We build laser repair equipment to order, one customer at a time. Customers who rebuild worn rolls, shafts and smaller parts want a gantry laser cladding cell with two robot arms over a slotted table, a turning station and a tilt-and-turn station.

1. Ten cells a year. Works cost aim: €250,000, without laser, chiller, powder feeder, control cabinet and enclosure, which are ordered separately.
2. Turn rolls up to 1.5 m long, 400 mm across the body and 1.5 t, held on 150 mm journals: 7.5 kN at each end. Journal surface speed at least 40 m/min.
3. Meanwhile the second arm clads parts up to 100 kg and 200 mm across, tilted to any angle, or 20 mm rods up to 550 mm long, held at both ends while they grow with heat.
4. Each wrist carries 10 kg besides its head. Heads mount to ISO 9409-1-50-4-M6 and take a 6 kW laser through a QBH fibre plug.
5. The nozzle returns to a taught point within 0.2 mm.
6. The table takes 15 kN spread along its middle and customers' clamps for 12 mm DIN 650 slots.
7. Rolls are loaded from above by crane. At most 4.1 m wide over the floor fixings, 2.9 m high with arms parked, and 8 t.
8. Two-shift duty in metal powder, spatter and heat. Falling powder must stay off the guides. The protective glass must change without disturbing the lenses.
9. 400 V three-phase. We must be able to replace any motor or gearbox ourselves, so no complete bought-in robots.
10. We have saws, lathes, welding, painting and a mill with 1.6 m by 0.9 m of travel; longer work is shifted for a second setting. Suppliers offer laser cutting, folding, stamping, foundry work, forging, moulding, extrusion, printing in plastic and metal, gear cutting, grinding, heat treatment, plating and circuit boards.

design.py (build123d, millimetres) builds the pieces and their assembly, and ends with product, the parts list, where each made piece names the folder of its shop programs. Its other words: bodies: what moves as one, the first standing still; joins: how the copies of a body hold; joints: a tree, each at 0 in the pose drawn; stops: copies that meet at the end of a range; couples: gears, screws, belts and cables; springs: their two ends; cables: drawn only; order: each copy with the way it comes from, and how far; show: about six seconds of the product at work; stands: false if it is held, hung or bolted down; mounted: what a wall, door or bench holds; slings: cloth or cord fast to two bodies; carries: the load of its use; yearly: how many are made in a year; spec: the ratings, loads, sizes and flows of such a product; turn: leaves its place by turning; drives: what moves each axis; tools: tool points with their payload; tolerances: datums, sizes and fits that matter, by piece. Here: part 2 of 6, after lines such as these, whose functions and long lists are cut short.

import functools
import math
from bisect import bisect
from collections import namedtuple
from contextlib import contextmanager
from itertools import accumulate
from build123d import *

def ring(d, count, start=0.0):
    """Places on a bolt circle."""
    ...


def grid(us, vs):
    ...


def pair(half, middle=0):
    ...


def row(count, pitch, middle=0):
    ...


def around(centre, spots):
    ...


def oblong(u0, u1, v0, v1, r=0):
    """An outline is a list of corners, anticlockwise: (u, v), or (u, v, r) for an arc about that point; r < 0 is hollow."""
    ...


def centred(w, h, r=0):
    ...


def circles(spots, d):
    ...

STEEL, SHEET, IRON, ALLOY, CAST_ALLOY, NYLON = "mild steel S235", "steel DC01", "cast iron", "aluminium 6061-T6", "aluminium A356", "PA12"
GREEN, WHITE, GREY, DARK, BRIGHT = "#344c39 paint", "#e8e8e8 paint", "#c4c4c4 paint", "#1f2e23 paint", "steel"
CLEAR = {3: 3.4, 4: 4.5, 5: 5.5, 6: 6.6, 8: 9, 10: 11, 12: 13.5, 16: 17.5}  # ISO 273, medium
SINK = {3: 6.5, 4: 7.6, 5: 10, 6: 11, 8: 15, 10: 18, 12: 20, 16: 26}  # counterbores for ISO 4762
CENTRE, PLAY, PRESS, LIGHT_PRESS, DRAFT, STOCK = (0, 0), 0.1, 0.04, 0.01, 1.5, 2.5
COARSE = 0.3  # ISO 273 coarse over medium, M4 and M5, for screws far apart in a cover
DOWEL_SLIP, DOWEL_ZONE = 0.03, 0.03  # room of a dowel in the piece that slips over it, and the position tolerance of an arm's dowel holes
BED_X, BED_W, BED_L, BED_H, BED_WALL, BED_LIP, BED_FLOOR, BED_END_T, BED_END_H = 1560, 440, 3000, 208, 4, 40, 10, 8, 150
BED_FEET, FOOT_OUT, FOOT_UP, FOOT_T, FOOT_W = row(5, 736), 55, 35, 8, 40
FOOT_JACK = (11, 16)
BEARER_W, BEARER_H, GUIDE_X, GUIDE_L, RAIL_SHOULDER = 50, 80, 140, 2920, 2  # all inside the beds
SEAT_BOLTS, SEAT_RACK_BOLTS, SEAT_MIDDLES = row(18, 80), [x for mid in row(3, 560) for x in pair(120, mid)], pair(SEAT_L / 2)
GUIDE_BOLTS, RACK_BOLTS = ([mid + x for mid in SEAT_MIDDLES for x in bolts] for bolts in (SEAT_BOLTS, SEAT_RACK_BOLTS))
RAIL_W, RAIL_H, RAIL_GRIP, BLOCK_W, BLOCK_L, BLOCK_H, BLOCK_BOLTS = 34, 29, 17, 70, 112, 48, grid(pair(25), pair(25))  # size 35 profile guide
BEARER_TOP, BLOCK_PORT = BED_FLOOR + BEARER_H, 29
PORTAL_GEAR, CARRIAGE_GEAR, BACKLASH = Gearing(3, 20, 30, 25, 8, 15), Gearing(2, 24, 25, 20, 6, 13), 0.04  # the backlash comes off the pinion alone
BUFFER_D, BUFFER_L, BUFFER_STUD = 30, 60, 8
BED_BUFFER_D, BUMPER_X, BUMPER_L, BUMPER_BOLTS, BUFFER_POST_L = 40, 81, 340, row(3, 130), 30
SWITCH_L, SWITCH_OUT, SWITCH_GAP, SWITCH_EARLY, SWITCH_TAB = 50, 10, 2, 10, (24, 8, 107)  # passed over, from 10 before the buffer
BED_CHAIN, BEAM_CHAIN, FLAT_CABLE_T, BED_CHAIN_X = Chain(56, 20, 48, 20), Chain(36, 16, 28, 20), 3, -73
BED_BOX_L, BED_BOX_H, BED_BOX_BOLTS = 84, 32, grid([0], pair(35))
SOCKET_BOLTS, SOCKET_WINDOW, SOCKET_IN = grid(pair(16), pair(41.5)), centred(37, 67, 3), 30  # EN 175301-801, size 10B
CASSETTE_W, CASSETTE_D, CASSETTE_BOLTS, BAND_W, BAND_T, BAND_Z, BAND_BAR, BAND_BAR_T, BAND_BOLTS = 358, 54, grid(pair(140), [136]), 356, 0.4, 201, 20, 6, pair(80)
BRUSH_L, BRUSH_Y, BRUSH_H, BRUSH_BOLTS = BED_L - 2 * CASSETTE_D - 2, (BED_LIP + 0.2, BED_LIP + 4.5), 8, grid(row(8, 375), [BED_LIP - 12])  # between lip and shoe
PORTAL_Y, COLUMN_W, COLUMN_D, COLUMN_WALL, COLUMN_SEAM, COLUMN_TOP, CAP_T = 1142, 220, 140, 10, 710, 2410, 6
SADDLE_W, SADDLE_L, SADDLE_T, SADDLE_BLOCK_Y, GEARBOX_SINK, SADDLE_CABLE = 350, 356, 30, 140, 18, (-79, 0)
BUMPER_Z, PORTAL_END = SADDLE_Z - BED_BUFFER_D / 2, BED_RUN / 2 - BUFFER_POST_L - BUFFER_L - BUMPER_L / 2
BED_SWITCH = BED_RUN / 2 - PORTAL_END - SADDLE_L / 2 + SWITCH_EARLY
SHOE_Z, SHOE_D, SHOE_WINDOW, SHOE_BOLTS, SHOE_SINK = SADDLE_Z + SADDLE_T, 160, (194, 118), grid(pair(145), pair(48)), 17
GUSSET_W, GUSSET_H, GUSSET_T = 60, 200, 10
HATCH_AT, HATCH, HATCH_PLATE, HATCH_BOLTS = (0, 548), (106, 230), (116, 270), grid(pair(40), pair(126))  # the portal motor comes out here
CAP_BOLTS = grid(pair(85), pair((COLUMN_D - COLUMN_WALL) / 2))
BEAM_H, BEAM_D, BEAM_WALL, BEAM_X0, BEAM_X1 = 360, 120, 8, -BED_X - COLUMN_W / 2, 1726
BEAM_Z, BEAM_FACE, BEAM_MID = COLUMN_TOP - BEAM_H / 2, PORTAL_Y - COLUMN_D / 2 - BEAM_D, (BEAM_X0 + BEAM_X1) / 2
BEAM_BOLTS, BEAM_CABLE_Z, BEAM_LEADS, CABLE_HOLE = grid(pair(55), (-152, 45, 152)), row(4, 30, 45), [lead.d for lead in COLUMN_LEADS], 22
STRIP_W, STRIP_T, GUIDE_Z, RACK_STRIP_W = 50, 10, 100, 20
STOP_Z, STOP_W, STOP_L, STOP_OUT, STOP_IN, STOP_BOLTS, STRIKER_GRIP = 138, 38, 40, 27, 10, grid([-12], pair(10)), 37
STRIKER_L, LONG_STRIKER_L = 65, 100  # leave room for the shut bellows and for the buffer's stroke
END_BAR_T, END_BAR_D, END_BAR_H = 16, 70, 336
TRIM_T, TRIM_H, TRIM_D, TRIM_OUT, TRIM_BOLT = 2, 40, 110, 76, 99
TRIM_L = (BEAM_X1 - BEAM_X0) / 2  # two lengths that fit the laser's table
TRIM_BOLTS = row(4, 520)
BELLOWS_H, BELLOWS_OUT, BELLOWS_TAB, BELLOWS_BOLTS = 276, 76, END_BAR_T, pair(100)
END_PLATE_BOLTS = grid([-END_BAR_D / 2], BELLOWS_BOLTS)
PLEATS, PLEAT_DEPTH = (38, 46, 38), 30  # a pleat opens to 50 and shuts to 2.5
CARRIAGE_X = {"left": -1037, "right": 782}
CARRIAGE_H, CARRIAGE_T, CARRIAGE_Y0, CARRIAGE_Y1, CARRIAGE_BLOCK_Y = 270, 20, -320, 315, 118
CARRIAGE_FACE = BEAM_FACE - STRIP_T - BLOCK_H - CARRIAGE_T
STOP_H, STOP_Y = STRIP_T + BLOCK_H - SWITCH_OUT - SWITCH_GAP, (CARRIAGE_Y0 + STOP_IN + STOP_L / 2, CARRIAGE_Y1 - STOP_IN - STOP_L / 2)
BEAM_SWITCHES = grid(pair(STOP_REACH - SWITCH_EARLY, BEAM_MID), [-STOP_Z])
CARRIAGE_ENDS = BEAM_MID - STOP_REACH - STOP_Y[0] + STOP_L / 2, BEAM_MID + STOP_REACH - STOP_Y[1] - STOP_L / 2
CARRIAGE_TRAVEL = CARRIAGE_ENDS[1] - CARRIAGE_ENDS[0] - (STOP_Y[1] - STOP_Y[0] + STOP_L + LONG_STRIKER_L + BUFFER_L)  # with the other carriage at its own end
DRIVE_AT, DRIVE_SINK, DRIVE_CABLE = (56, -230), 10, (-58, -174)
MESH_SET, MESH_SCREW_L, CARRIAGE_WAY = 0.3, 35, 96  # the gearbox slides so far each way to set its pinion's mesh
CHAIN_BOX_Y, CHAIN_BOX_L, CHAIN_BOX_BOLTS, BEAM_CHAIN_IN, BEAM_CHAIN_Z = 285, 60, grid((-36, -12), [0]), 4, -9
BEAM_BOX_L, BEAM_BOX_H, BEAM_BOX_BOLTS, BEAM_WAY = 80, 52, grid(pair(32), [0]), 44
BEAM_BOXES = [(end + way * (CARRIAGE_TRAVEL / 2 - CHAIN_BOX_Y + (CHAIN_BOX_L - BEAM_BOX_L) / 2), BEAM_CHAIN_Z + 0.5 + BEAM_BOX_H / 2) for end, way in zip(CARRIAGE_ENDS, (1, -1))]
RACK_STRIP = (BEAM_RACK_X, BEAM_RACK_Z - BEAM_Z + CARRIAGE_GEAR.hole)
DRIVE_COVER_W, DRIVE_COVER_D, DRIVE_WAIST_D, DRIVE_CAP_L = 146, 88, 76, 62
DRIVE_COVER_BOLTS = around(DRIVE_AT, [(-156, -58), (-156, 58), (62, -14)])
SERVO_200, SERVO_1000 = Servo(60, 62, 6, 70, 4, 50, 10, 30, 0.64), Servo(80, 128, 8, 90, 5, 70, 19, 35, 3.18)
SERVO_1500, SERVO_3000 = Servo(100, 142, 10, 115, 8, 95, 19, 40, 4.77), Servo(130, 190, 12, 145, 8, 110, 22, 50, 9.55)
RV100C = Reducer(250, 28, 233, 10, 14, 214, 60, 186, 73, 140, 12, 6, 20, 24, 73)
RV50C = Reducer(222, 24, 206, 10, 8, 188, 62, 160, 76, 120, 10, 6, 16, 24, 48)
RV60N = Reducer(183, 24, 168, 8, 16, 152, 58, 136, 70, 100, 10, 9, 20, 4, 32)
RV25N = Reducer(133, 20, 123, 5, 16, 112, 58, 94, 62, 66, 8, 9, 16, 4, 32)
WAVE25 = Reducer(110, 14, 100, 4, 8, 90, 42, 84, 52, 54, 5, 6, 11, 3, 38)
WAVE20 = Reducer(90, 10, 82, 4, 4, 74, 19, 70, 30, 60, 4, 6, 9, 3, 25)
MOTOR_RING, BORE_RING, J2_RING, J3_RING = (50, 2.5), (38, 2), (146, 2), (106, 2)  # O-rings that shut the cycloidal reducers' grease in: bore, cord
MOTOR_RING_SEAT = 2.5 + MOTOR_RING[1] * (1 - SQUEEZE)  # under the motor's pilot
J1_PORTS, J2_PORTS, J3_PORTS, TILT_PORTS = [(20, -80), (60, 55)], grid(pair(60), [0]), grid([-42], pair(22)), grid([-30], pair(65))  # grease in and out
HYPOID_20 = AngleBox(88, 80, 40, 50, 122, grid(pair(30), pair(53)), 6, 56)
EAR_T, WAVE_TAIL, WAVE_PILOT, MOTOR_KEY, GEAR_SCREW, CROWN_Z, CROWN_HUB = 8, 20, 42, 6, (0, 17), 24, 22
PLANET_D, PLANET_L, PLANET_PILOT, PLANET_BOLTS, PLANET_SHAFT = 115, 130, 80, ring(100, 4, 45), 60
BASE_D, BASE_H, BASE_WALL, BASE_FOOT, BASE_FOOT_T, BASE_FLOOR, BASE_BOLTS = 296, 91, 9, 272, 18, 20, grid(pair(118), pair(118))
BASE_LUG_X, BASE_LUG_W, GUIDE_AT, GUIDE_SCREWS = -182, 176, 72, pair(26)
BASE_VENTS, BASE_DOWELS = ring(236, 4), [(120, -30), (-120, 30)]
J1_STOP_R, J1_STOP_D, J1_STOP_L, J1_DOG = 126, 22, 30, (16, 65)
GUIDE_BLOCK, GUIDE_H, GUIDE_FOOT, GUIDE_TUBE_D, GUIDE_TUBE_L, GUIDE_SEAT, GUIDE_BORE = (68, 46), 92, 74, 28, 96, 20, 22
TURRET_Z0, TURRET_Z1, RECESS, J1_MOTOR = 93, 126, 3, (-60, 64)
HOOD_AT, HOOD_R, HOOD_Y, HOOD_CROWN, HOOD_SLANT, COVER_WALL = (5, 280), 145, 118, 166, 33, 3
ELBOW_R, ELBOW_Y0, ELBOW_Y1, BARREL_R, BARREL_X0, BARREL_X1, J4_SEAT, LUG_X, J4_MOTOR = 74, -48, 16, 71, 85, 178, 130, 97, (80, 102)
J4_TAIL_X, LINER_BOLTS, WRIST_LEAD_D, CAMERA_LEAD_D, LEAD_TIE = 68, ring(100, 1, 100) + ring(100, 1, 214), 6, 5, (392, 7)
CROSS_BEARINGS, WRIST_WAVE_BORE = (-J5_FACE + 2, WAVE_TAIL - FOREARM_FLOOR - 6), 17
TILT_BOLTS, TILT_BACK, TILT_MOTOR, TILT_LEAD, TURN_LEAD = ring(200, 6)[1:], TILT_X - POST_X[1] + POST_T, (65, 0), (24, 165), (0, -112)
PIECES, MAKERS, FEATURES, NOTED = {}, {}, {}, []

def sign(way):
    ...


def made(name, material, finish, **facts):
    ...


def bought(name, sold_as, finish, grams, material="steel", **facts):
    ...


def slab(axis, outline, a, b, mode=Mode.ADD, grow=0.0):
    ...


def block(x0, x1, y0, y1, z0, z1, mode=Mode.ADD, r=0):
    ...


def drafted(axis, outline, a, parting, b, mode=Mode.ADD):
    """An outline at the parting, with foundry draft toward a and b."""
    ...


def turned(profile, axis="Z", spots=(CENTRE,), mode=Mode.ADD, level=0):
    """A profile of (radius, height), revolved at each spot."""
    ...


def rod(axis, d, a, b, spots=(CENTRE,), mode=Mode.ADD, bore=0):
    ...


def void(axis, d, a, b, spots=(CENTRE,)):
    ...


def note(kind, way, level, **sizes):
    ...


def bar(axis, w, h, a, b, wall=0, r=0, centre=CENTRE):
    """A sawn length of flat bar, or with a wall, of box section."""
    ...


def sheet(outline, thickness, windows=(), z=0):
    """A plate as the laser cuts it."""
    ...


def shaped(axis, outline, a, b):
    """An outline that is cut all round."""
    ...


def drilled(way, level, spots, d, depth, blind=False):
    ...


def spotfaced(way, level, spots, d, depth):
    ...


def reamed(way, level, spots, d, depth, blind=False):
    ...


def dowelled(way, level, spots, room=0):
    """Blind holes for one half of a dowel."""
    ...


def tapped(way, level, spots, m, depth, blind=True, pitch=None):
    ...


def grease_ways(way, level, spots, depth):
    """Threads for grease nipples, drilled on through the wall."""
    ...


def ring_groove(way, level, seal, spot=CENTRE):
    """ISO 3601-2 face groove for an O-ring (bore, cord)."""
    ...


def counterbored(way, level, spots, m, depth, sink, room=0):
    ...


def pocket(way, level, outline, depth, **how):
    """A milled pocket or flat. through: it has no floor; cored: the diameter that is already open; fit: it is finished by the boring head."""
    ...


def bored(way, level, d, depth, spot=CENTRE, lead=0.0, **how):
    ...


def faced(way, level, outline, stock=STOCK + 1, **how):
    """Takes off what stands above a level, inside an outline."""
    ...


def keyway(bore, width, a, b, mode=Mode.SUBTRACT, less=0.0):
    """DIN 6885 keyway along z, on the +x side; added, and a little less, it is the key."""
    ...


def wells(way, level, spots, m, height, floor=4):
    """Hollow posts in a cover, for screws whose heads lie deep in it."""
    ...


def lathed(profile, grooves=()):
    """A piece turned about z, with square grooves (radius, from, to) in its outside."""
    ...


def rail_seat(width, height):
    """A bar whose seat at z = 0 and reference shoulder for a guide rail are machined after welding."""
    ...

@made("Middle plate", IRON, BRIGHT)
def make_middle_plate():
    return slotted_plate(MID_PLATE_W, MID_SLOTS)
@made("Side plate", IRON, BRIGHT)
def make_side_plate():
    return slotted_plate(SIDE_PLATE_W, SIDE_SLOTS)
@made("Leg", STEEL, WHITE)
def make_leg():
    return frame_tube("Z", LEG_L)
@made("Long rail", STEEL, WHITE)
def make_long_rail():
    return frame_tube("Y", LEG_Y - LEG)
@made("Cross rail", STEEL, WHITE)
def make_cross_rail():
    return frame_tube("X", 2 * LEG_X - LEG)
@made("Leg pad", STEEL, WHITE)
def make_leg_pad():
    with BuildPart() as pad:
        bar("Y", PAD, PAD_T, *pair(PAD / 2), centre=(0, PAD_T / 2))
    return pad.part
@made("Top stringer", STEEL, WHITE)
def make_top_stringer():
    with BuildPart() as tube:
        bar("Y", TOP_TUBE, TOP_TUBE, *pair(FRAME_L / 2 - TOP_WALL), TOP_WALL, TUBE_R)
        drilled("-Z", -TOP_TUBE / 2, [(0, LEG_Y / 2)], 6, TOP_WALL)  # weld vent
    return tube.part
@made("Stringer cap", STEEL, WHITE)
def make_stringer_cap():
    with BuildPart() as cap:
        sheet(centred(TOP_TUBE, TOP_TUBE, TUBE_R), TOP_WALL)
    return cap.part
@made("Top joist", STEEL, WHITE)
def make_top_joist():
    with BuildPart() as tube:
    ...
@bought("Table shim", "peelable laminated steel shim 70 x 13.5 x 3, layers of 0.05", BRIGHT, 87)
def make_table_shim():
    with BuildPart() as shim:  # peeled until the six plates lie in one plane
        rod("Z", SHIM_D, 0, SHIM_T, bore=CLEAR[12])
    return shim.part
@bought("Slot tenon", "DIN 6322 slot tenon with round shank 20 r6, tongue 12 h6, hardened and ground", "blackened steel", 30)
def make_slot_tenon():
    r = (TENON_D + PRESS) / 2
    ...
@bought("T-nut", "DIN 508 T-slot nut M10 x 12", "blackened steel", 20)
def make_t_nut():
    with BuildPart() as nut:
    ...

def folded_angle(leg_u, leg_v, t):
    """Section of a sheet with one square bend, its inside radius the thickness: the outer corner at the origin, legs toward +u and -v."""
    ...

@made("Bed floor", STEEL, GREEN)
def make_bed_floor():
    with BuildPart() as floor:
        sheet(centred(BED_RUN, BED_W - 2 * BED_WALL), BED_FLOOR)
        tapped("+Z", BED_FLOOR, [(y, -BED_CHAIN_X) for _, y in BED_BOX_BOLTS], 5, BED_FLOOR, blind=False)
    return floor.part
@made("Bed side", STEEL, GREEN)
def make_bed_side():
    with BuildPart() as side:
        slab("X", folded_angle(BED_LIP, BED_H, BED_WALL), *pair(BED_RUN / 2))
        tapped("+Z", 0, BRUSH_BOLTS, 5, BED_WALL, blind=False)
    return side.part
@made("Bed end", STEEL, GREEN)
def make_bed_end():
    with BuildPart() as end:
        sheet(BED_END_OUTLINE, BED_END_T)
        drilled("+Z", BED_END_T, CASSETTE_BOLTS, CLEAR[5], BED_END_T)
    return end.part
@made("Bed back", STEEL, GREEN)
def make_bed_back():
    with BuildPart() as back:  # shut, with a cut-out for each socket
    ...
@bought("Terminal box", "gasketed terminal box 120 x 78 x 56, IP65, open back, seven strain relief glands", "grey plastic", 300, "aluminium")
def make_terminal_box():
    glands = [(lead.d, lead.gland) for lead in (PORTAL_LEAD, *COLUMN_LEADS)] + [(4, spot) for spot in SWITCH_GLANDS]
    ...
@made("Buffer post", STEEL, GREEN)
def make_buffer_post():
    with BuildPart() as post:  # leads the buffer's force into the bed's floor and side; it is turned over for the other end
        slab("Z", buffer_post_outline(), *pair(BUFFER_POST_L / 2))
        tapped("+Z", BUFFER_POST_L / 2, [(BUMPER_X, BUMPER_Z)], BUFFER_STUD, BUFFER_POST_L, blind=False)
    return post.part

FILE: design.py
@made("Switch tab", STEEL, GREEN)
def make_switch_tab():
    width, thickness, length = SWITCH_TAB
    with BuildPart() as tab:
        bar("Y", width, thickness, 0, length, centre=(0, -thickness / 2))
        tapped("+Z", 0, [(0, BED_SWITCH)], 12, thickness, blind=False, pitch=1)
    return tab.part


@made("Bed foot", STEEL, GREEN)
def make_bed_foot():
    with BuildPart() as foot:
        slab("X", [(0, 0), (FOOT_OUT, 0), (FOOT_OUT, FOOT_T), (FOOT_T, FOOT_T), (FOOT_T, FOOT_UP), (0, FOOT_UP)], *pair(FOOT_W / 2))
        drilled("+Z", FOOT_T, [(0, FOOT_OUT - 19)], CLEAR[12], FOOT_T)  # for an M12 floor anchor
        tapped("+Z", FOOT_T, [FOOT_JACK], 10, FOOT_T, blind=False)  # its jack screw levels the bed before it is grouted
    return foot.part


@made("Bearer", STEEL, GREEN)
def make_bearer():
    with BuildPart() as bearer:
        rail_seat(BEARER_W, BEARER_H)
        tapped("+Z", 0, grid(SEAT_BOLTS, [0]), 8, 16)
    return bearer.part


GUIDE = "profile linear guide, size 35, 2920 long, sealed ball blocks"


@bought("Guide rail", GUIDE, BRIGHT, 18400)
def make_guide_rail():
    with BuildPart() as rail:
        half = [(RAIL_W / 2, 0), (RAIL_W / 2, 9), (RAIL_W / 2 - 4, 13), (RAIL_W / 2 - 4, 17), (RAIL_W / 2, 21), (RAIL_W / 2, RAIL_H)]
        slab("X", half + [(-u, v) for u, v in half[::-1]], *pair(GUIDE_L / 2))
        counterbored("+Z", RAIL_H, grid(GUIDE_BOLTS, [0]), 8, RAIL_H, RAIL_H - RAIL_GRIP)
    return rail.part


@bought("Guide block", GUIDE, BRIGHT, 1300)
def make_guide_block():
    with BuildPart() as runner:
        block(-40, 40, *pair(BLOCK_W / 2), 7.5, BLOCK_H)
        block(*pair(BLOCK_L / 2), *pair(BLOCK_W / 2 - 1), 7.5, BLOCK_H - 2)
        w = (RAIL_W + PLAY) / 2
        half = [(w, 0), (w, 9), (w - 4, 13), (w - 4, 17), (w, 21), (w, RAIL_H + PLAY / 2)]
        slab("X", half + [(-u, v) for u, v in half[::-1]], *pair(BLOCK_L / 2), Mode.SUBTRACT)
        tapped("+Z", BLOCK_H, BLOCK_BOLTS, 8, 12)
        drilled("+Z", BLOCK_H, grid(pair(BLOCK_PORT), [0]), 3, 6, blind=True)  # top grease ports; the one in use is opened
    return runner.part


def rack_gaps(gear):
    """To each side of the middle one."""
    return int((GUIDE_L / 2 - 2 * gear.module) / (math.pi * gear.module))


def rack(gear):
    """Along x, teeth up, the pitch line at z = 0 and a gap at x = 0."""
    m, slope = gear.module, math.tan(math.radians(20))
    half, count = math.pi * m / 4, rack_gaps(gear)
    gap = [(half + m * slope, m), (half - 1.25 * m * slope, -1.25 * m), (1.25 * m * slope - half, -1.25 * m), (-half - m * slope, m)]
    teeth = [(k * math.pi * m + u, v) for k in range(count, -count - 1, -1) for u, v in gap]
    with BuildPart() as toothed:
        slab("Y", [(-GUIDE_L / 2, m - gear.width), (GUIDE_L / 2, m - gear.width), (GUIDE_L / 2, m), *teeth, (-GUIDE_L / 2, m)], 0, gear.width)
        drilled("+Y", gear.width, grid(RACK_BOLTS, [-gear.hole]), CLEAR[8], gear.width)  # it is clocked parallel to its rail within these holes
    return toothed.part


def pinion(gear):
    """Involute teeth, one of them on +x."""
    pitch, pressure = gear.module * gear.teeth / 2, math.radians(20)
    base, root, tip = pitch * math.cos(pressure), pitch - 1.25 * gear.module, pitch + gear.module
    involute = lambda a: math.tan(a) - a
    half = lambda r: (math.pi * gear.module / 2 - BACKLASH) / (2 * pitch) + involute(pressure) - involute(math.acos(base / r))
    polar = lambda r, a: (r * math.cos(a), r * math.sin(a))
    radii, step = [base + (tip - base) * (k / 5) ** 1.5 for k in range(6)], 2 * math.pi / gear.teeth
    with BuildPart() as wheel:
        with BuildSketch():
            with BuildLine():
                for a in (k * step for k in range(gear.teeth)):
                    for side in (-1, 1):
                        Line(polar(root, a + side * half(base)), polar(base, a + side * half(base)))
                        Spline(*[polar(r, a + side * half(r)) for r in radii])
                    ThreePointArc(polar(tip, a - half(tip)), polar(tip, a), polar(tip, a + half(tip)))
                    ThreePointArc(polar(root, a + half(base)), polar(root, a + step / 2), polar(root, a + step - half(base)))
            make_face()
        extrude(amount=gear.width - 2)
        turned([(0, 0), (gear.bore / 2 + 0.5, 0), (gear.bore / 2, 0.5), (gear.bore / 2, gear.width - 2), (0, gear.width - 2)], mode=Mode.SUBTRACT)
        keyway(gear.bore, gear.key, 0, gear.width)
    return wheel.part


@made("Bed rack", "steel C45", BRIGHT)
def make_bed_rack():
    return rack(PORTAL_GEAR)


@made("Beam rack", "steel C45", BRIGHT)
def make_beam_rack():
    return rack(CARRIAGE_GEAR)


@made("Portal pinion", "alloy steel 42CrMo4", "blackened steel")
def make_portal_pinion():
    return pinion(PORTAL_GEAR)


@made("Carriage pinion", "alloy steel 42CrMo4", "blackened steel")
def make_carriage_pinion():
    return pinion(CARRIAGE_GEAR)


def buffer(d):
    r = BUFFER_STUD / 2
    with BuildPart() as pad:
        turned([(0, -BUFFER_STUD), (r, -BUFFER_STUD), (r, 0), (d / 2, 0), (d / 2, BUFFER_L - 1), (d / 2 - 1, BUFFER_L), (0, BUFFER_L)])
        note("thread", "+Z", 0, spots=[CENTRE], m=BUFFER_STUD, depth=BUFFER_STUD, male=True)
    return pad.part


@bought("Buffer", "urethane buffer 30 x 60, 90 Shore A, with M8 stud", "black rubber", 70, "rubber")
def make_buffer():
    return buffer(BUFFER_D)


@bought("Bed buffer", "urethane buffer 40 x 60, 90 Shore A, with M8 stud", "black rubber", 115, "rubber")
def make_bed_buffer():
    return buffer(BED_BUFFER_D)  # two stop the driven portal in 14 mm, and the saddle has 36 to the cassette


def energy_chain(size, travel, ahead):
    """From its fixed end at the origin along +x, up round a bend, and back to its moving end, which stands so far ahead."""
    bight, top = (travel / 2 + size.spare + ahead) / 2, 2 * size.r
    with BuildPart() as chain:
        with BuildLine(Plane.XZ):
            Line((0, 0), (bight, 0))
            ThreePointArc((bight, 0), (bight + size.r, size.r), (bight, top))
            Line((bight, top), (ahead, top))
        with BuildSketch(Plane.YZ):
            Rectangle(size.w, size.h - PLAY)
            Rectangle(size.w - 3, size.h - 3, mode=Mode.SUBTRACT)
        sweep()
    return chain.part


BED_HARNESS = "one-piece band energy chain 56 x 20, bend radius 48, for 2500 of travel, harnessed with flat servo cables 3 thick and two sealed plug boxes, 500 V 16 A"
BEAM_HARNESS = "one-piece band energy chain 36 x 16, bend radius 28, for 1750 of travel, harnessed with flat servo cables 3 thick and two sealed plug boxes, 500 V 16 A"
CHAIN_AHEAD = {side: way * (CARRIAGE_X[side] - end) - CARRIAGE_TRAVEL / 2 for side, end, way in zip(CARRIAGE_X, CARRIAGE_ENDS, (1, -1))}


@bought("Bed chain", BED_HARNESS, "black plastic", 1600, "PA6", flexible=True)
def make_bed_chain():
    return energy_chain(BED_CHAIN, 2 * PORTAL_END, -PORTAL_Y)


@bought("Left beam chain", BEAM_HARNESS, "black plastic", 700, "PA6", flexible=True)
def make_left_beam_chain():
    return energy_chain(BEAM_CHAIN, CARRIAGE_TRAVEL, CHAIN_AHEAD["left"])


@bought("Right beam chain", BEAM_HARNESS, "black plastic", 700, "PA6", flexible=True)
def make_right_beam_chain():
    return energy_chain(BEAM_CHAIN, CARRIAGE_TRAVEL, CHAIN_AHEAD["right"])


@bought("Bed plug box", BED_HARNESS, "black plastic", 160, "PA6")
def make_bed_plug_box():
    with BuildPart() as box:
        slab("Z", centred(BED_CHAIN.w, BED_BOX_L), 0, BED_BOX_H)
        counterbored("+Z", BED_BOX_H, BED_BOX_BOLTS, 5, BED_BOX_H, BED_BOX_H - 4)
    return box.part


@bought("Saddle plug box", BED_HARNESS, "black plastic", 160, "PA6")
def make_saddle_plug_box():
    with BuildPart() as box:
        slab("Z", centred(BED_CHAIN.w, BED_BOX_L), -BED_BOX_H, 0)
        tapped("+Z", 0, BED_BOX_BOLTS, 5, 14)
    return box.part


@bought("Beam plug box", BEAM_HARNESS, "black plastic", 160, "PA6")
def make_beam_plug_box():
    height = BEAM_CHAIN_IN + BEAM_CHAIN.w
    with BuildPart() as box:
        slab("Z", centred(BEAM_BOX_L, BEAM_BOX_H), 0, height)
        counterbored("+Z", height, BEAM_BOX_BOLTS, 5, height, height - 4)
    return box.part


CHAIN_BOX_T = STRIP_T + BLOCK_H - BEAM_CHAIN_IN - BEAM_CHAIN.w - 1


@bought("Carriage plug box", BEAM_HARNESS, "black plastic", 120, "PA6")
def make_carriage_plug_box():
    top = -BEAM_CHAIN_Z - 2 * BEAM_CHAIN.r - BEAM_CHAIN.h
    with BuildPart() as box:  # hangs behind the carriage, x down
        block(top, 10, *pair(CHAIN_BOX_L / 2), -CHAIN_BOX_T, 0)
        block(top, top + BEAM_CHAIN.h, *pair(CHAIN_BOX_L / 2), BEAM_CHAIN_IN - STRIP_T - BLOCK_H, 0)
        tapped("+Z", 0, CHAIN_BOX_BOLTS, 5, 12)
    return box.part


@bought("Limit switch", "inductive proximity switch M12 x 1, 50 long, range 4, 24 V, PNP, normally closed", "nickel", 30, "brass")
def make_limit_switch():
    with BuildPart() as switch:
        rod("Z", 12, SWITCH_OUT - SWITCH_L, SWITCH_OUT)
        slab("Z", ring(19.6, 6), 0, 4)  # the lock nut keeps the gap as set
        note("thread", "+Z", 0, spots=[CENTRE], m=12, pitch=1, depth=SWITCH_L - SWITCH_OUT, male=True)
    return switch.part


@bought("Supply socket", "heavy-duty modular connector 10B, IP65, 690 V 40 A power modules, brake and encoder modules, keyed", "grey plastic", 250, "aluminium")
def make_supply_socket():
    with BuildPart() as socket:
        slab("Z", centred(43, 93, 4), 0, 4)
        slab("Z", centred(43, 73, 5), 0, 29)
        slab("Z", centred(57, 46, 3), 14, 24)  # locking levers
        slab("Z", SOCKET_WINDOW, -SOCKET_IN, 0, grow=-1)
        slab("Z", SOCKET_WINDOW, 10, 29, Mode.SUBTRACT, -1)
        drilled("+Z", 4, SOCKET_BOLTS, CLEAR[4], 4)
    return socket.part


EARTH_OUT, EARTH_LEAD = 14, "#9acd32 plastic"


@bought("Earth stud", "earth stud M6 with toothed washers, nuts and ring terminal", "brass", 12, "brass")
def make_earth_stud():
    with BuildPart() as stud:
        rod("Z", 6, -6, EARTH_OUT)
        slab("Z", ring(11.5, 6), 0, 12)
        note("thread", "+Z", 0, spots=[CENTRE], m=6, depth=6, male=True)
    return stud.part


def grommet(lead):
    r = CABLE_HOLE / 2
    with BuildPart() as grip:  # z out of the wall's face
        turned([(lead / 2, -8), (r - 1, -8), (r + 0.3, -6), (r + 0.3, 0), (r + 3, 0), (r + 2, 3), (lead / 2, 3)])
    return grip.part


for lead_d in (4, 8, 10, 15):
    bought(f"Grommet {lead_d}", f"split strain relief grommet, hole {CABLE_HOLE}, cable {lead_d}", "black rubber", 5, "rubber EPDM")(lambda d=lead_d: grommet(d))


ROLL_UP, SPOOL_D, ROLL_D = "roll-up way cover: spring cassette, coated fabric band 356 x 2700 x 0.4, end bar", 26, 46  # the whole band winds to 45.3


@bought("Cover cassette", ROLL_UP, GREEN, 2400)
def make_cover_cassette():
    with BuildPart() as cassette:  # placed as the bed end is
        slab("Z", oblong(*pair(CASSETTE_W / 2), BED_END_H, BED_H), 0, CASSETTE_D)
        rod("X", ROLL_D + 4, *pair(BAND_W / 2 + 0.2), [(BAND_Z - ROLL_D / 2, CASSETTE_D / 2)], Mode.SUBTRACT, SPOOL_D)
        block(*pair(BAND_W / 2 + 0.2), BAND_Z - 2, BAND_Z + 1, CASSETTE_D / 2, CASSETTE_D, Mode.SUBTRACT)
        for spot in CASSETTE_BOLTS:
            slab("Z", around(spot, oblong(-15, 15, -10, 20)), BED_END_T, BED_END_T + 8)
        tapped("-Z", BED_END_T, CASSETTE_BOLTS, 5, 8, blind=False)
    return cassette.part


def cover_band(length):
    """From the column's shoe to the cassette's spool, along +y."""
    with BuildPart() as band:
        slab("X", [(0, 0), (BAND_BAR, 0), (BAND_BAR, BAND_BAR_T), (3, BAND_BAR_T), (3, BAND_Z - SHOE_Z), (0, BAND_Z - SHOE_Z)], *pair(SADDLE_W / 2))
        block(*pair(BAND_W / 2), 0, length, BAND_Z - SHOE_Z - BAND_T, BAND_Z - SHOE_Z)
        rod("X", ROLL_D - BAND_T, *pair(BAND_W / 2), [(length, BAND_Z - SHOE_Z - ROLL_D / 2)], bore=SPOOL_D)
        counterbored("+Z", BAND_Z - SHOE_Z, grid(BAND_BOLTS, [BAND_BAR / 2]), 6, BAND_Z - SHOE_Z, BAND_Z - SHOE_Z - BAND_BAR_T)
    return band.part


@bought("Front band", ROLL_UP, "#232b25 fabric", 900, "fabric")
def make_front_band():
    return cover_band(BED_L / 2 + PORTAL_Y - SHOE_D / 2 - CASSETTE_D / 2)


@bought("Rear band", ROLL_UP, "#2b3d30 fabric", 900, "fabric")
def make_rear_band():
    return cover_band(BED_L / 2 - PORTAL_Y - SHOE_D / 2 - CASSETTE_D / 2)


@bought("Brush strip", "strip brush 2890 long, flame-retardant nylon bristles, in an aluminium angle holder with eight holes", "aluminium", 700, "aluminium")
def make_brush_strip():
    (near, far), tip, back = BRUSH_Y, BAND_Z + PLAY - BED_H, BED_LIP - 24
    with BuildPart() as brush:  # lies on a bed side's lip, and its bristles hang onto the band's edge
        slab("X", [(back, 0), (near, 0), (near, tip), (far, tip), (far, BRUSH_H), (near, BRUSH_H), (near, TRIM_T), (back, TRIM_T)], *pair(BRUSH_L / 2))
        drilled("+Z", TRIM_T, BRUSH_BOLTS, CLEAR[5], TRIM_T)
    return brush.part


# ================================================================ portal
SADDLE_BLOCKS = grid(pair(GUIDE_X), pair(SADDLE_BLOCK_Y))
SADDLE_FIXTURE, CARRIAGE_FIXTURE = grid(pair(40), pair(150)), grid(pair(GUIDE_Z), pair(50))
SADDLE_GREASE, CARRIAGE_GREASE = grid(pair(GUIDE_X), pair(SADDLE_BLOCK_Y - BLOCK_PORT)), grid(pair(GUIDE_Z), pair(CARRIAGE_BLOCK_Y + BLOCK_PORT))
CARRIAGE_BLOCKS = grid(pair(GUIDE_Z), pair(CARRIAGE_BLOCK_Y))


@made("Saddle", STEEL, GREY)
def make_saddle():
    with BuildPart() as saddle:
        bar("Y", SADDLE_W, SADDLE_T, *pair(SADDLE_L / 2), centre=(0, SADDLE_T / 2))
        tapped("+Z", SADDLE_T, SHOE_BOLTS, 16, SADDLE_T, blind=False)
        bored("+Z", SADDLE_T, PLANET_D + 2, GEARBOX_SINK, lead=1)
        bored("+Z", SADDLE_T - GEARBOX_SINK, PLANET_PILOT, SADDLE_T - GEARBOX_SINK, through=True)
        drilled("+Z", SADDLE_T - GEARBOX_SINK, PLANET_BOLTS, CLEAR[8], SADDLE_T - GEARBOX_SINK)
        counterbored("+Z", SADDLE_T, [s for b in SADDLE_BLOCKS for s in around(b, BLOCK_BOLTS)], 8, SADDLE_T, 10)
        pocket("+Z", SADDLE_T, around(SADDLE_CABLE, centred(32, 56, 11)), SADDLE_T, through=True)
        tapped("+Z", SADDLE_T, grid(BAND_BOLTS, pair((SHOE_D + BAND_BAR) / 2)), 6, 12)
        counterbored("+Z", SADDLE_T, grid([BUMPER_X], BUMPER_BOLTS), 12, SADDLE_T, 13)
        drilled("+Z", SADDLE_T, SADDLE_FIXTURE, 8, SADDLE_T)  # hold it on the mill
        grease_ways("+Z", SADDLE_T, SADDLE_GREASE, SADDLE_T)  # to the blocks' top ports
        counterbored("+Z", SADDLE_T, around((BED_CHAIN_X, 0), BED_BOX_BOLTS), 5, SADDLE_T, 6)
    return saddle.part


@made("Bumper", STEEL, "blackened steel")
def make_bumper():
    with BuildPart() as bumper:  # hangs under the saddle and meets the whole face of each buffer
        bar("Y", BED_BUFFER_D, BED_BUFFER_D, *pair(BUMPER_L / 2))
        tapped("+Z", BED_BUFFER_D / 2, grid([0], BUMPER_BOLTS), 12, 22)
    return bumper.part


@made("Column shoe", STEEL, WHITE)
def make_column_shoe():
    height = BED_H - SHOE_Z
    with BuildPart() as shoe:
        bar("X", SHOE_D, height, *pair(SADDLE_W / 2), centre=(0, height / 2))
        pocket("+Z", height, centred(*SHOE_WINDOW, 12), height, through=True)
        counterbored("+Z", height, SHOE_BOLTS, 16, height, SHOE_SINK)
    return shoe.part


@made("Column foot", STEEL, WHITE)
def make_column_foot():
    with BuildPart() as foot:  # a length that fits the mill, butt-welded to the column and ground flush
        bar("Z", COLUMN_W, COLUMN_D, BED_H, COLUMN_SEAM, COLUMN_WALL, 12)
        pocket("+X", COLUMN_W / 2, around(HATCH_AT, centred(*HATCH, 15)), COLUMN_WALL, through=True)
        tapped("+X", COLUMN_W / 2, around(HATCH_AT, HATCH_BOLTS), 5, COLUMN_WALL, blind=False)
    return foot.part


@made("Column", STEEL, WHITE)
def make_column():
    with BuildPart() as column:
        bar("Z", COLUMN_W, COLUMN_D, COLUMN_SEAM, COLUMN_TOP - CAP_T, COLUMN_WALL, 12)
        tapped("-Y", -COLUMN_D / 2, around((0, BEAM_Z), BEAM_BOLTS), 10, COLUMN_WALL, blind=False)
        drilled("-Y", -COLUMN_D / 2, [(0, BEAM_Z + z) for z in BEAM_CABLE_Z], CABLE_HOLE, COLUMN_WALL)
        tapped("+Z", COLUMN_TOP - CAP_T, CAP_BOLTS, 5, 12)
    return column.part


@made("Column hatch", SHEET, WHITE)
def make_column_hatch():
    with BuildPart() as hatch:
        sheet(centred(*HATCH_PLATE, 10), TRIM_T, circles(HATCH_BOLTS, CLEAR[5]))
    return hatch.part


@made("Gusset", STEEL, WHITE)
def make_gusset():
    with BuildPart() as gusset:
        sheet([(0, 0), (GUSSET_W, 0), (GUSSET_W, 8), (6, GUSSET_H), (0, GUSSET_H)], GUSSET_T, z=-GUSSET_T / 2)
    return gusset.part


@made("Column cap", STEEL, WHITE)
def make_column_cap():
    with BuildPart() as cap:
        sheet(centred(COLUMN_W, COLUMN_D, 12), CAP_T)
        drilled("+Z", CAP_T, CAP_BOLTS, CLEAR[5], CAP_T)
    return cap.part


TRIM_MIDDLES = row(2, TRIM_L, BEAM_MID)


@made("Beam", STEEL, WHITE)
def make_beam():
    with BuildPart() as beam:  # its front face at y = 0
        bar("X", BEAM_D, BEAM_H, BEAM_X0, BEAM_X1, BEAM_WALL, 10, (BEAM_D / 2, 0))
        bolts, cables = [s for x in pair(BED_X) for s in around((x, 0), BEAM_BOLTS)], grid(pair(BED_X), BEAM_CABLE_Z)
        drilled("+Y", BEAM_D, bolts, CLEAR[10], BEAM_WALL)
        drilled("+Y", BEAM_D, cables, CABLE_HOLE, BEAM_WALL)
        drilled("-Y", 0, bolts, CABLE_HOLE, BEAM_WALL)  # lets screws and key through
        drilled("-Y", 0, BEAM_BOXES, BEAM_WAY, BEAM_WALL)  # the leads run inside the beam to the energy chains
        tapped("-Y", 0, [s for box in BEAM_BOXES for s in around(box, BEAM_BOX_BOLTS)], 5, BEAM_WALL, blind=False)
        drilled("-Y", 0, around(RACK_STRIP, grid(RACK_BOLTS, [0])), CLEAR[10], BEAM_WALL)  # clears the tips of the rack's screws
        tapped("-Y", 0, BEAM_SWITCHES, 12, BEAM_WALL, blind=False, pitch=1)
        for way in ("+Z", "-Z"):
            tapped(way, sign(way) * BEAM_H / 2, [(mid + x, TRIM_BOLT - TRIM_OUT) for mid in TRIM_MIDDLES for x in TRIM_BOLTS], 5, BEAM_WALL, blind=False)
    return beam.part


@made("Beam strip", STEEL, WHITE)
def make_beam_strip():
    with BuildPart() as strip:
        rail_seat(STRIP_W, STRIP_T)
        tapped("+Z", 0, grid(SEAT_BOLTS, [0]), 8, STRIP_T, blind=False)
    return strip.part


@made("Rack strip", STEEL, WHITE)
def make_rack_strip():
    with BuildPart() as strip:  # ground level with the rails' seats; it is too narrow to keep a shoulder
        rail_seat(RACK_STRIP_W, STRIP_T)
        tapped("+Z", 0, grid(SEAT_RACK_BOLTS, [0]), 8, STRIP_T, blind=False)
    return strip.part


STOP_HOLE = (0, STOP_OUT - STRIP_T - BLOCK_H)


@made("Stop block", STEEL, "blackened steel")
def make_stop_block():
    with BuildPart() as stop:  # hangs behind the carriage, carries a buffer or striker, and trips the limit switch
        bar("Y", STOP_W, STOP_H, *pair(STOP_L / 2), centre=(0, -STOP_H / 2))
        pocket("-Z", -STOP_H, oblong(-36, -12, *pair(STOP_L), 11), 3)  # clears the rail's shoulder
        tapped("+Z", 0, STOP_BOLTS, 6, 14)
        for way in ("+Y", "-Y"):
            tapped(way, sign(way) * STOP_L / 2, [STOP_HOLE], BUFFER_STUD, 11)
    return stop.part


def striker_post(length):
    r = BUFFER_D / 2
    with BuildPart() as striker:  # meets a buffer before the bellows between them is shut
        lathed([(CLEAR[8] / 2, 0), (r - 0.5, 0), (r, 0.5), (r, length - 1), (r - 1, length), (SINK[8] / 2, length), (SINK[8] / 2, STRIKER_GRIP), (CLEAR[8] / 2, STRIKER_GRIP)])
    return striker.part


@made("Striker", STEEL, "blackened steel")
def make_striker():
    return striker_post(STRIKER_L)


@made("Long striker", STEEL, "blackened steel")
def make_long_striker():
    return striker_post(LONG_STRIKER_L)


@made("End bar", STEEL, GREEN)
def make_end_bar():
    with BuildPart() as end:
        bar("Z", END_BAR_T, END_BAR_D, *pair(END_BAR_H / 2), centre=(0, -END_BAR_D / 2))
        tapped("-Y", -END_BAR_D, grid([0], BELLOWS_BOLTS), 5, 10)
        tapped("+X", END_BAR_T / 2, grid([-STOP_OUT], pair(STOP_Z)), 8, 10)
        tapped("-X", -END_BAR_T / 2, END_PLATE_BOLTS, 5, 10)
    return end.part


@made("Beam trim", SHEET, GREEN)
def make_beam_trim():
    with BuildPart() as trim:
        slab("X", folded_angle(TRIM_D, TRIM_H, TRIM_T), *pair(TRIM_L / 2))
        void("Z", CLEAR[5] + COARSE, -TRIM_T, 0, grid(TRIM_BOLTS, [TRIM_BOLT]))
    return trim.part


@made("Beam end plate", SHEET, GREEN)
def make_beam_end_plate():
    with BuildPart() as plate:  # shuts the beam and the room behind the bellows
        sheet(oblong(-TRIM_OUT, BEAM_D, *pair(BEAM_H / 2 + TRIM_T)), TRIM_T, circles(END_PLATE_BOLTS, CLEAR[5]))
    return plate.part


BELLOWS_SPANS = [(BEAM_X0 + END_BAR_T, CARRIAGE_X["left"] + CARRIAGE_Y0), (CARRIAGE_X["left"] + CARRIAGE_Y1, CARRIAGE_X["right"] + CARRIAGE_Y0),
                 (CARRIAGE_X["right"] + CARRIAGE_Y1, BEAM_X1 - END_BAR_T)]
BELLOWS_SEATS = [(BEAM_FACE - END_BAR_D, CARRIAGE_FACE), (CARRIAGE_FACE, CARRIAGE_FACE), (CARRIAGE_FACE, BEAM_FACE - END_BAR_D)]

def bellows(number):
    """Pleats along x from 0, their crests at y = 0, with an angled end frame at each end."""
    length, crest = BELLOWS_SPANS[number][1] - BELLOWS_SPANS[number][0], BEAM_FACE - BELLOWS_OUT
    folds = 2 * PLEATS[number]
    zigzag = [(2 + (length - 4) * k / folds, PLEAT_DEPTH * (1 - k % 2)) for k in range(folds + 1)]
    with BuildPart() as cover:
        slab("Z", zigzag + [(x, y + 2) for x, y in zigzag[::-1]], *pair(BELLOWS_H / 2))
        for x, out, seat in zip((0, length), (-1, 1), BELLOWS_SEATS[number]):
            block(*sorted((x, x - 2 * out)), seat - crest - 2, PLEAT_DEPTH + 2, *pair(BELLOWS_H / 2))
            block(*sorted((x, x + out * BELLOWS_TAB)), seat - crest - 2, seat - crest, *pair(BELLOWS_H / 2))
            drilled("-Y", seat - crest - 2, grid([x + out * BELLOWS_TAB / 2], BELLOWS_BOLTS), CLEAR[5], 2)
    return cover.part


@bought("Left bellows", "pleated way cover, flame-resistant fabric, 276 high, pleats 30 deep, 1900 open, 99 shut, left", "#1d221e fabric", 900, "fabric")
def make_left_bellows():
    return bellows(0)


@bought("Middle bellows", "pleated way cover, flame-resistant fabric, 276 high, pleats 30 deep, 1900 open, 119 shut, middle", "#1d221e fabric", 900, "fabric")
def make_middle_bellows():
    return bellows(1)


@bought("Right bellows", "pleated way cover, flame-resistant fabric, 276 high, pleats 30 deep, 1900 open, 99 shut, right", "#1d221e fabric", 900, "fabric")
def make_right_bellows():
    return bellows(2)


@made("Carriage", STEEL, GREY)
def make_carriage():
    x, y = DRIVE_AT
    with BuildPart() as plate:
        bar("Y", CARRIAGE_H, CARRIAGE_T, CARRIAGE_Y0, CARRIAGE_Y1, centre=(0, -CARRIAGE_T / 2))
        tapped("+Z", 0, BASE_BOLTS, 16, CARRIAGE_T, blind=False)
        pocket("+Z", 0, oblong(x - 56, x + 46, y - 67, y + 67, 11), DRIVE_SINK)
        pocket("+Z", 0, oblong(-130, x, y - 46, y + 46, 11), DRIVE_SINK)
        pocket("+Z", -DRIVE_SINK, [(end, y, HYPOID_20.pilot / 2) for end in pair(MESH_SET, x)], CARRIAGE_T - DRIVE_SINK, through=True)
        tapped("+X", CARRIAGE_H / 2, [(y, -DRIVE_SINK / 2)], 6, CARRIAGE_H / 2 - x - 46, blind=False)  # its screw pushes the pinion into mesh
        tapped("+Z", -DRIVE_SINK, around(DRIVE_AT, HYPOID_20.bolts), HYPOID_20.m, CARRIAGE_T - DRIVE_SINK, blind=False)
        bored("+Z", 0, CARRIAGE_WAY, CARRIAGE_T, through=True)
        drilled("+Z", 0, [DRIVE_CABLE], 18, CARRIAGE_T)
        drilled("+Z", 0, CARRIAGE_FIXTURE, 8, CARRIAGE_T)  # hold it on the mill
        grease_ways("+Z", 0, CARRIAGE_GREASE, CARRIAGE_T)  # to the blocks' top ports, beside the arm's foot
        dowelled("+Z", 0, BASE_DOWELS)
        counterbored("+Z", 0, [s for end in pair(CHAIN_BOX_Y) for s in around((0, end), CHAIN_BOX_BOLTS)], 5, CARRIAGE_T, 6)
        counterbored("+Z", 0, [s for b in CARRIAGE_BLOCKS for s in around(b, BLOCK_BOLTS)], 8, CARRIAGE_T, 10)
        counterbored("+Z", 0, [s for y in STOP_Y for s in around((STOP_Z, y), STOP_BOLTS)], 6, CARRIAGE_T, 6.5)
        tapped("+Z", 0, DRIVE_COVER_BOLTS + grid(BELLOWS_BOLTS, (CARRIAGE_Y0 + BELLOWS_TAB / 2, CARRIAGE_Y1 - BELLOWS_TAB / 2)), 5, 10)
    return plate.part


@made("Drive cover", NYLON, GREEN)
def make_drive_cover():
    y, end = DRIVE_AT[1], CARRIAGE_H / 2
    hood = lambda w, d: [(y - w / 2, 0), (y + w / 2, 0), (y + w / 2, d - 8), (y + w / 2 - 8, d), (y - w / 2 + 8, d), (y - w / 2, d - 8)]
    with BuildPart() as cover:
        slab("X", hood(DRIVE_COVER_W - 10, DRIVE_WAIST_D), -end, end)
        for side in (-1, 1):
            slab("X", hood(DRIVE_COVER_W, DRIVE_COVER_D), side * (end - DRIVE_CAP_L), side * end)
            slab("X", hood(DRIVE_COVER_W - 2 * COVER_WALL, DRIVE_COVER_D - COVER_WALL), side * (end - DRIVE_CAP_L + COVER_WALL), side * (end - COVER_WALL), Mode.SUBTRACT)
        slab("X", hood(DRIVE_COVER_W - 10 - 2 * COVER_WALL, DRIVE_WAIST_D - COVER_WALL), *pair(end - COVER_WALL), Mode.SUBTRACT)
        wells("+Z", 0, DRIVE_COVER_BOLTS, 5, DRIVE_COVER_D - 2)
        void("Z", 16, DRIVE_WAIST_D - COVER_WALL, DRIVE_WAIST_D, [(58, y + 34)])  # to the gearbox's grease nipple
    return cover.part


PIECES["Pale drive cover"], MAKERS["Pale drive cover"] = {**PIECES["Drive cover"], "finish": GREY}, make_drive_cover


# ================================================================ servo motors: the flange's face at z = 0, the shaft toward +z
def servo_bolts(size):
    return ring(size.pcd, 4, 45)


def servo_body(size):
    half, waist = size.flange / 2, size.pcd / 2 - SINK[size.m] / 2
    cut = waist * math.sqrt(2) - half
    octagon = [(half, -cut), (half, cut), (cut, half), (-cut, half), (-half, cut), (-half, -cut), (-cut, -half), (cut, -half)]
    brake, encoder = -0.58 * size.length, -0.82 * size.length
    with BuildPart() as motor:
        slab("Z", centred(size.flange, size.flange, size.flange / 8), -size.plate, 0)
        turned([(0, 0), ((size.pilot - PLAY) / 2, 0), ((size.pilot - PLAY) / 2, 2), (size.pilot / 2 - 0.6, 2.5), (0, 2.5)])
        slab("Z", octagon, brake, -size.plate)  # stator
        slab("Z", octagon, encoder, brake - 1)  # brake
        rod("Z", 0.7 * size.flange, -size.length, 0)  # encoder
        block(-half + 1, -half / 2, -8, 8, -size.length + 1, encoder, r=2)  # keyed socket for power, brake and encoder
        drilled("+Z", 0, servo_bolts(size), CLEAR[size.m], size.plate)
        void("Z", size.shaft + PLAY, encoder, 3)
        void("Z", size.flange / 2 + 1, brake + 4, -size.plate - 4)
    return motor.part


def servo_rotor(size):
    with BuildPart() as rotor:
        turned([(0, 1 - 0.82 * size.length), (size.shaft / 2, 1 - 0.82 * size.length), (size.shaft / 2, size.reach - 0.5), (size.shaft / 2 - 0.5, size.reach), (0, size.reach)])
        rod("Z", size.flange / 2, 4.1 - 0.58 * size.length, -size.plate - 4.1)
        if size != SERVO_200:
            keyway(size.shaft, MOTOR_KEY, 8, 26, Mode.ADD, 0.02)
    return rotor.part


def servo(name, size, watts, grams, more=""):
    sold_as = f"short robot AC servo motor, wound to order, {watts} W 400 V, {size.flange} flange, {size.torque} N m, 24 V holding brake, absolute encoder{more}"
    bought(name, sold_as, "#8d9092 paint", round(grams * 0.8))(lambda: servo_body(size))
    bought(name + " rotor", sold_as, BRIGHT, round(grams * 0.2))(lambda: servo_rotor(size))
    return name


SERVOS = {SERVO_200: servo("Wrist servo", SERVO_200, 200, 1000, ", rated 3000 r/min, top speed 7000 r/min"), SERVO_1000: servo("Small servo", SERVO_1000, 1000, 3400),
          SERVO_1500: servo("Large servo", SERVO_1500, 1500, 5600), SERVO_3000: servo("Spindle servo", SERVO_3000, 3000, 11500)}


# ================================================================ reducers: the case's seat at z = 0, the output toward +z
def case_bolts(size):
    return ring(size.pcd, size.count, 180 / size.count)


def output_bolts(size):
    return ring(size.out_pcd, size.out_count)


def reducer_case(size, pilot=0, input_at=None, seal=None, ports=()):
    r, room = size.body / 2, size.body / 2 - 5
    with BuildPart() as case:
        turned([(size.hollow / 2, 0), (size.od / 2 - 0.6, 0), ((size.od - PLAY) / 2, 0.6), ((size.od - PLAY) / 2, size.flange), (r, size.flange), (r, size.top),
                (room - 4, size.top), (room - 4, size.top - 4), (room, size.top - 4), (room, size.back), (size.hollow / 2, size.back)])
        drilled("+Z", size.flange, case_bolts(size), CLEAR[size.m], size.flange)
        if pilot:
            rod("Z", pilot - PLAY, -2, 0, bore=size.hollow)
        if input_at:
            void("Z", 24, 0, size.back, [input_at])
            ring_groove("-Z", 0, BORE_RING, input_at)
            grease_ways("-Z", 0, ports, size.back)
        if seal:
            ring_groove("-Z", 0, seal)
            void("Z", 5, 0, size.back, ports)
    return case.part


def reducer_output(size):
    room, gap = size.body / 2 - 5 - PLAY / 2, PLAY / 2
    with BuildPart() as output:
        turned([(size.hollow / 2 + 3, size.back + gap), (room, size.back + gap), (room, size.top - 4 - gap), (room - 4, size.top - 4 - gap), (room - 4, size.top + 0.5),
                (size.out / 2 - PLAY, size.top + 0.6), (size.out / 2 - PLAY, size.height - 0.5), (size.out / 2 - 0.6, size.height), (size.hollow / 2, size.height),
                (size.hollow / 2, size.back + 6), (size.hollow / 2 + 3, size.back + 6)])
        tapped("+Z", size.height, output_bolts(size), size.out_m, size.thread, blind=False)
        if size in (RV60N, RV25N):
            ring_groove("+Z", size.height, BORE_RING)
    return output.part


def input_gear(size, length=None, d=31.9):
    """Keyed on a motor's shaft, from z = 6 off the motor's face."""
    with BuildPart() as gear:
        rod("Z", 31.9, 6, 28)
        rod("Z", d, 28, length or size.reach + 4 - PLAY)
        void("Z", size.shaft, 6, size.reach)
        keyway(size.shaft, MOTOR_KEY, 6, 27)
        tapped("-X", -16, [GEAR_SCREW], 4, 17 - size.shaft / 2, blind=False)
    return gear.part


def wave_generator(size, tail, bore, seats=False):
    with BuildPart() as shaft:
        rod("Z", size.hollow - PLAY, -tail, size.height - 1)
        rod("Z", size.hollow + 6 - PLAY, size.back + PLAY, size.back + 6 - PLAY)
        void("Z", bore, -tail, size.height)
        if seats:  # a shoulder and a lead-in for a 6800 bearing at each end
            for way, end in (("-Z", -tail), ("+Z", size.height - 1)):
                bored(way, end, 19 - LIGHT_PRESS, 6, lead=0.5)
    return shaft.part


def reducer(name, sold_as, size, grams, input_grams, make_input, **case):
    bought(name + " case", sold_as, "blackened steel", round((grams - input_grams) * 0.45))(lambda: reducer_case(size, **case))
    bought(name + " output", sold_as, BRIGHT, round((grams - input_grams) * 0.55))(lambda: reducer_output(size))
    bought(name + " input", sold_as, BRIGHT, input_grams)(make_input)


reducer("J1 reducer", "hollow cycloidal reducer RV-50C with centre gear, 200:1, main bearings and seal", RV50C, 14600, 160,
        lambda: input_gear(SERVO_1000, 53.9, 23.9), input_at=(J1_MOTOR[0], -J1_MOTOR[1]), ports=[(x, -y) for x, y in J1_PORTS])
reducer("J2 reducer", "cycloidal reducer RV-60N, 141:1, main bearings and seal", RV60N, 8900, 320, lambda: input_gear(SERVO_1500, 70), seal=J2_RING, ports=J2_PORTS)
reducer("J3 reducer", "cycloidal reducer RV-25N, 108:1, main bearings and seal", RV25N, 3800, 270, lambda: input_gear(SERVO_1000, 60), seal=J3_RING, ports=J3_PORTS)
reducer("Tilt reducer", "hollow cycloidal reducer RV-100C with centre gear, 210:1, main bearings and seal", RV100C, 19500, 290,
        lambda: input_gear(SERVO_1500, RV100C.back - RV100C.height - TILT_BACK - PLAY, 23.9), input_at=TILT_MOTOR, ports=TILT_PORTS)
reducer("J4 reducer", "hollow strain wave reducer, size 25, 50:1, crossed-roller bearing and seals", WAVE25, 2100, 400, lambda: wave_generator(WAVE25, J4_SEAT - J4_TAIL_X, 29))
reducer("Wrist reducer", "high-torque hollow strain wave reducer, size 20, 50:1, 33 N m, housed type with two input shaft bearings, crossed-roller bearing and seals", WAVE20, 1060, 80,
        lambda: wave_generator(WAVE20, WAVE_TAIL, WRIST_WAVE_BORE, seats=True), pilot=WAVE_PILOT)


def motor_seat(way, level, size, spot=CENTRE, turn=45):
    """The input side of a bought gearbox."""
    spotfaced(way, level, [spot], size.pilot, 3)
    spotfaced(way, level, [spot], 32, size.reach + 4)
    tapped(way, level, around(spot, ring(size.pcd, 4, turn)), size.m, 13)


def keyed_output(gear, reach, inside, tail=0):
    with BuildPart() as shaft:
        turned([(0, -inside), (20, -inside), (20, -4), ((gear.bore + PRESS) / 2, -4), ((gear.bore + PRESS) / 2, reach - 0.5), (gear.bore / 2 - 0.5, reach), (0, reach)])
        rod("Z", gear.bore + 5, -4, reach - gear.width + 2)
        if tail:
            rod("Z", CROWN_HUB, -tail, -inside)
        keyway(gear.bore, gear.key, reach - gear.width + 4, reach - 2, Mode.ADD, 0.02)
    return shaft.part


PLANETARY = "planetary gearbox, size 115, 30:1, keyed output"


@bought("Portal gearbox", PLANETARY, "blackened steel", 5600)
def make_portal_gearbox():
    with BuildPart() as case:
        rod("Z", PLANET_D, -PLANET_L, 0)
        slab("Z", centred(104, 104, 12), -PLANET_L, 24 - PLANET_L)
        rod("Z", PLANET_PILOT - PLAY, 0, 4)
        tapped("+Z", 0, PLANET_BOLTS, 8, 16)
        void("Z", PORTAL_GEAR.bore + 5 + PLAY, -4, 4)
        void("Z", 40 + PLAY, SERVO_1500.reach + 4 - PLANET_L, PLAY - 4)
        motor_seat("-Z", -PLANET_L, SERVO_1500)
    return case.part


@bought("Portal gearbox output", PLANETARY, BRIGHT, 1600)
def make_portal_gearbox_output():
    return keyed_output(PORTAL_GEAR, PLANET_SHAFT - 1, PLANET_L - SERVO_1500.reach - 4 - PLAY)


@bought("Portal gearbox input", PLANETARY, BRIGHT, 160)
def make_portal_gearbox_input():
    return input_gear(SERVO_1500)


def angle_gearbox(size, shaft):
    """Output toward +z from the seat at z = 0; the motor stands on the -x side."""
    with BuildPart() as case:
        block(-size.ahead, size.behind, *pair(size.width / 2), -size.height, 0)
        block(-size.ahead, size.behind, *pair(size.ears / 2), -EAR_T, 0, r=8)
        rod("Z", size.pilot - PLAY, 0, 4)
        drilled("+Z", 0, size.bolts, CLEAR[size.m], EAR_T)
        void("Z", shaft + PLAY, -4, 4)
        void("Z", 40 + PLAY, -CROWN_Z - 0.5, PLAY - 4)
        void("Z", CROWN_HUB + PLAY, -70 - PLAY, -CROWN_Z)
        void("X", 32, -size.ahead, 0, [(0, -40)])
        motor_seat("-X", -size.ahead, SERVO_1000, (0, -40))
    return case.part


CARRIAGE_BOX, TURN_BOX = "right-angle hypoid gearbox, size 80, 20:1, keyed output", "right-angle hypoid rotary table gearbox, size 120, 80:1, crossed-roller output flange"


@bought("Carriage gearbox", CARRIAGE_BOX, "aluminium", 2600, "aluminium")
def make_carriage_gearbox():
    return angle_gearbox(HYPOID_20, CARRIAGE_GEAR.bore + 5)


@bought("Carriage gearbox output", CARRIAGE_BOX, BRIGHT, 520)
def make_carriage_gearbox_output():
    return keyed_output(CARRIAGE_GEAR, CARRIAGE_T + BLOCK_H - DRIVE_SINK - 1, CROWN_Z, 70)


@bought("Carriage gearbox input", CARRIAGE_BOX, BRIGHT, 150)
def make_carriage_gearbox_input():
    return input_gear(SERVO_1000, HYPOID_20.ahead - CROWN_HUB / 2 - PLAY)


# ================================================================ arm: base and turret (z along J1, y along J2)
@functools.cache
def base_casting():
    with BuildPart() as casting:
        drafted("Z", centred(BASE_FOOT, BASE_FOOT, 18), -STOCK, -STOCK, BASE_FOOT_T + 2)
        drafted("Z", [(0, 0, BASE_D / 2 + 2)], -STOCK, -STOCK, BASE_H)
        drafted("Z", oblong(BASE_LUG_X - 4.5, -100, *pair(BASE_LUG_W / 2 + 1), 10), -STOCK, -STOCK, BASE_H)
        drafted("Z", [(0, 0, BASE_D / 2 - BASE_WALL)], BASE_FLOOR + RECESS, BASE_H, BASE_H, Mode.SUBTRACT)
        fillet(casting.edges().filter_by_position(Axis.Z, *pair(PLAY, BASE_FLOOR + RECESS)), 5)
    return casting.part


@made("Arm base", IRON, GREEN)
def make_arm_base():
    casting = base_casting()
    with BuildPart() as base:
        add(casting)
        drilled("+Z", BASE_FLOOR + RECESS, BASE_VENTS, 8, BASE_FLOOR + RECESS + STOCK)
        spotfaced("-Z", -STOCK, BASE_VENTS[1::2], SINK[8], STOCK + 6)
        faced("-Z", 0, oblong(BASE_LUG_X - 10, 155, -155, 155), whole=True)
        counterbored("-Z", 0, output_bolts(RV50C), RV50C.out_m, BASE_FLOOR + RECESS, 10.5)
        drilled("-Z", 0, BASE_BOLTS, CLEAR[16], BASE_FOOT_T + 2)
        dowelled("-Z", 0, BASE_DOWELS, DOWEL_SLIP)
        bored("+Z", BASE_FLOOR + RECESS, RV50C.out, RECESS)
        bored("+Z", BASE_FLOOR, RV50C.hollow, BASE_FLOOR, through=True)
        spotfaced("+Z", BASE_FOOT_T + 2, BASE_BOLTS, SINK[16], 2)
        faced("-X", BASE_LUG_X, oblong(*pair(BASE_LUG_W / 2 + 5), -5, BASE_H + 5), 5, whole=True)
        tapped("-X", BASE_LUG_X, grid(GUIDE_SCREWS, [GUIDE_AT]), 6, 14)
        reamed("-X", BASE_LUG_X, [(0, GUIDE_AT)], J1_DOG[0], 47)  # for the pin that ends J1's turn
    return base.part


@made("Hose guide", ALLOY, "#7d827e anodised aluminium")
def make_hose_guide():
    with BuildPart() as guide:
        shaped("Z", centred(*GUIDE_BLOCK, 6), 0, GUIDE_H)
        for side in (-1, 1):
            pocket("+Z", GUIDE_H, around((side * 36, 0), centred(32, 80, 11)), GUIDE_H - GUIDE_FOOT)
        bored("+Z", GUIDE_H, GUIDE_TUBE_D, GUIDE_SEAT, lead=0.5, fit=True)
        spotfaced("+Z", GUIDE_FOOT, grid(GUIDE_SCREWS, [0]), SINK[6], GUIDE_FOOT - 30)
        drilled("-Z", 0, grid(GUIDE_SCREWS, [0]), CLEAR[6], 30)
        drilled("+Z", GUIDE_H - GUIDE_SEAT, [CENTRE], GUIDE_BORE, 50, blind=True)  # the hoses come down the tube and leave toward the arm
        drilled("-Y", -GUIDE_BLOCK[1] / 2, [(0, 24)], GUIDE_BORE, GUIDE_BLOCK[1] / 2, blind=True)
    return guide.part


@made("Guide tube", "stainless steel 304", "chrome")
def make_guide_tube():
    r = (GUIDE_TUBE_D + PRESS) / 2
    with BuildPart() as tube:
        lathed([(GUIDE_BORE / 2, -GUIDE_SEAT), (r - 0.5, -GUIDE_SEAT), (r, 1 - GUIDE_SEAT), (r, GUIDE_TUBE_L - 0.5), (r - 0.5, GUIDE_TUBE_L), (GUIDE_BORE / 2, GUIDE_TUBE_L)])
    return tube.part


def servo_seat(way, level, size, wall, spot=CENTRE, hole=34, blind=False):
    """Pilot, O-ring seat, shaft hole and tapped holes for a servo motor, in a wall."""
    bored(way, level, size.pilot, 3, spot)
    bored(way, level - 3 * sign(way), MOTOR_RING[0] + 2 * MOTOR_RING[1], MOTOR_RING_SEAT - 3, spot)
    bored(way, level - MOTOR_RING_SEAT * sign(way), hole, wall - MOTOR_RING_SEAT, spot, through=True)
    tapped(way, level, around(spot, servo_bolts(size)), size.m, size.m + 5 if blind else wall, blind)
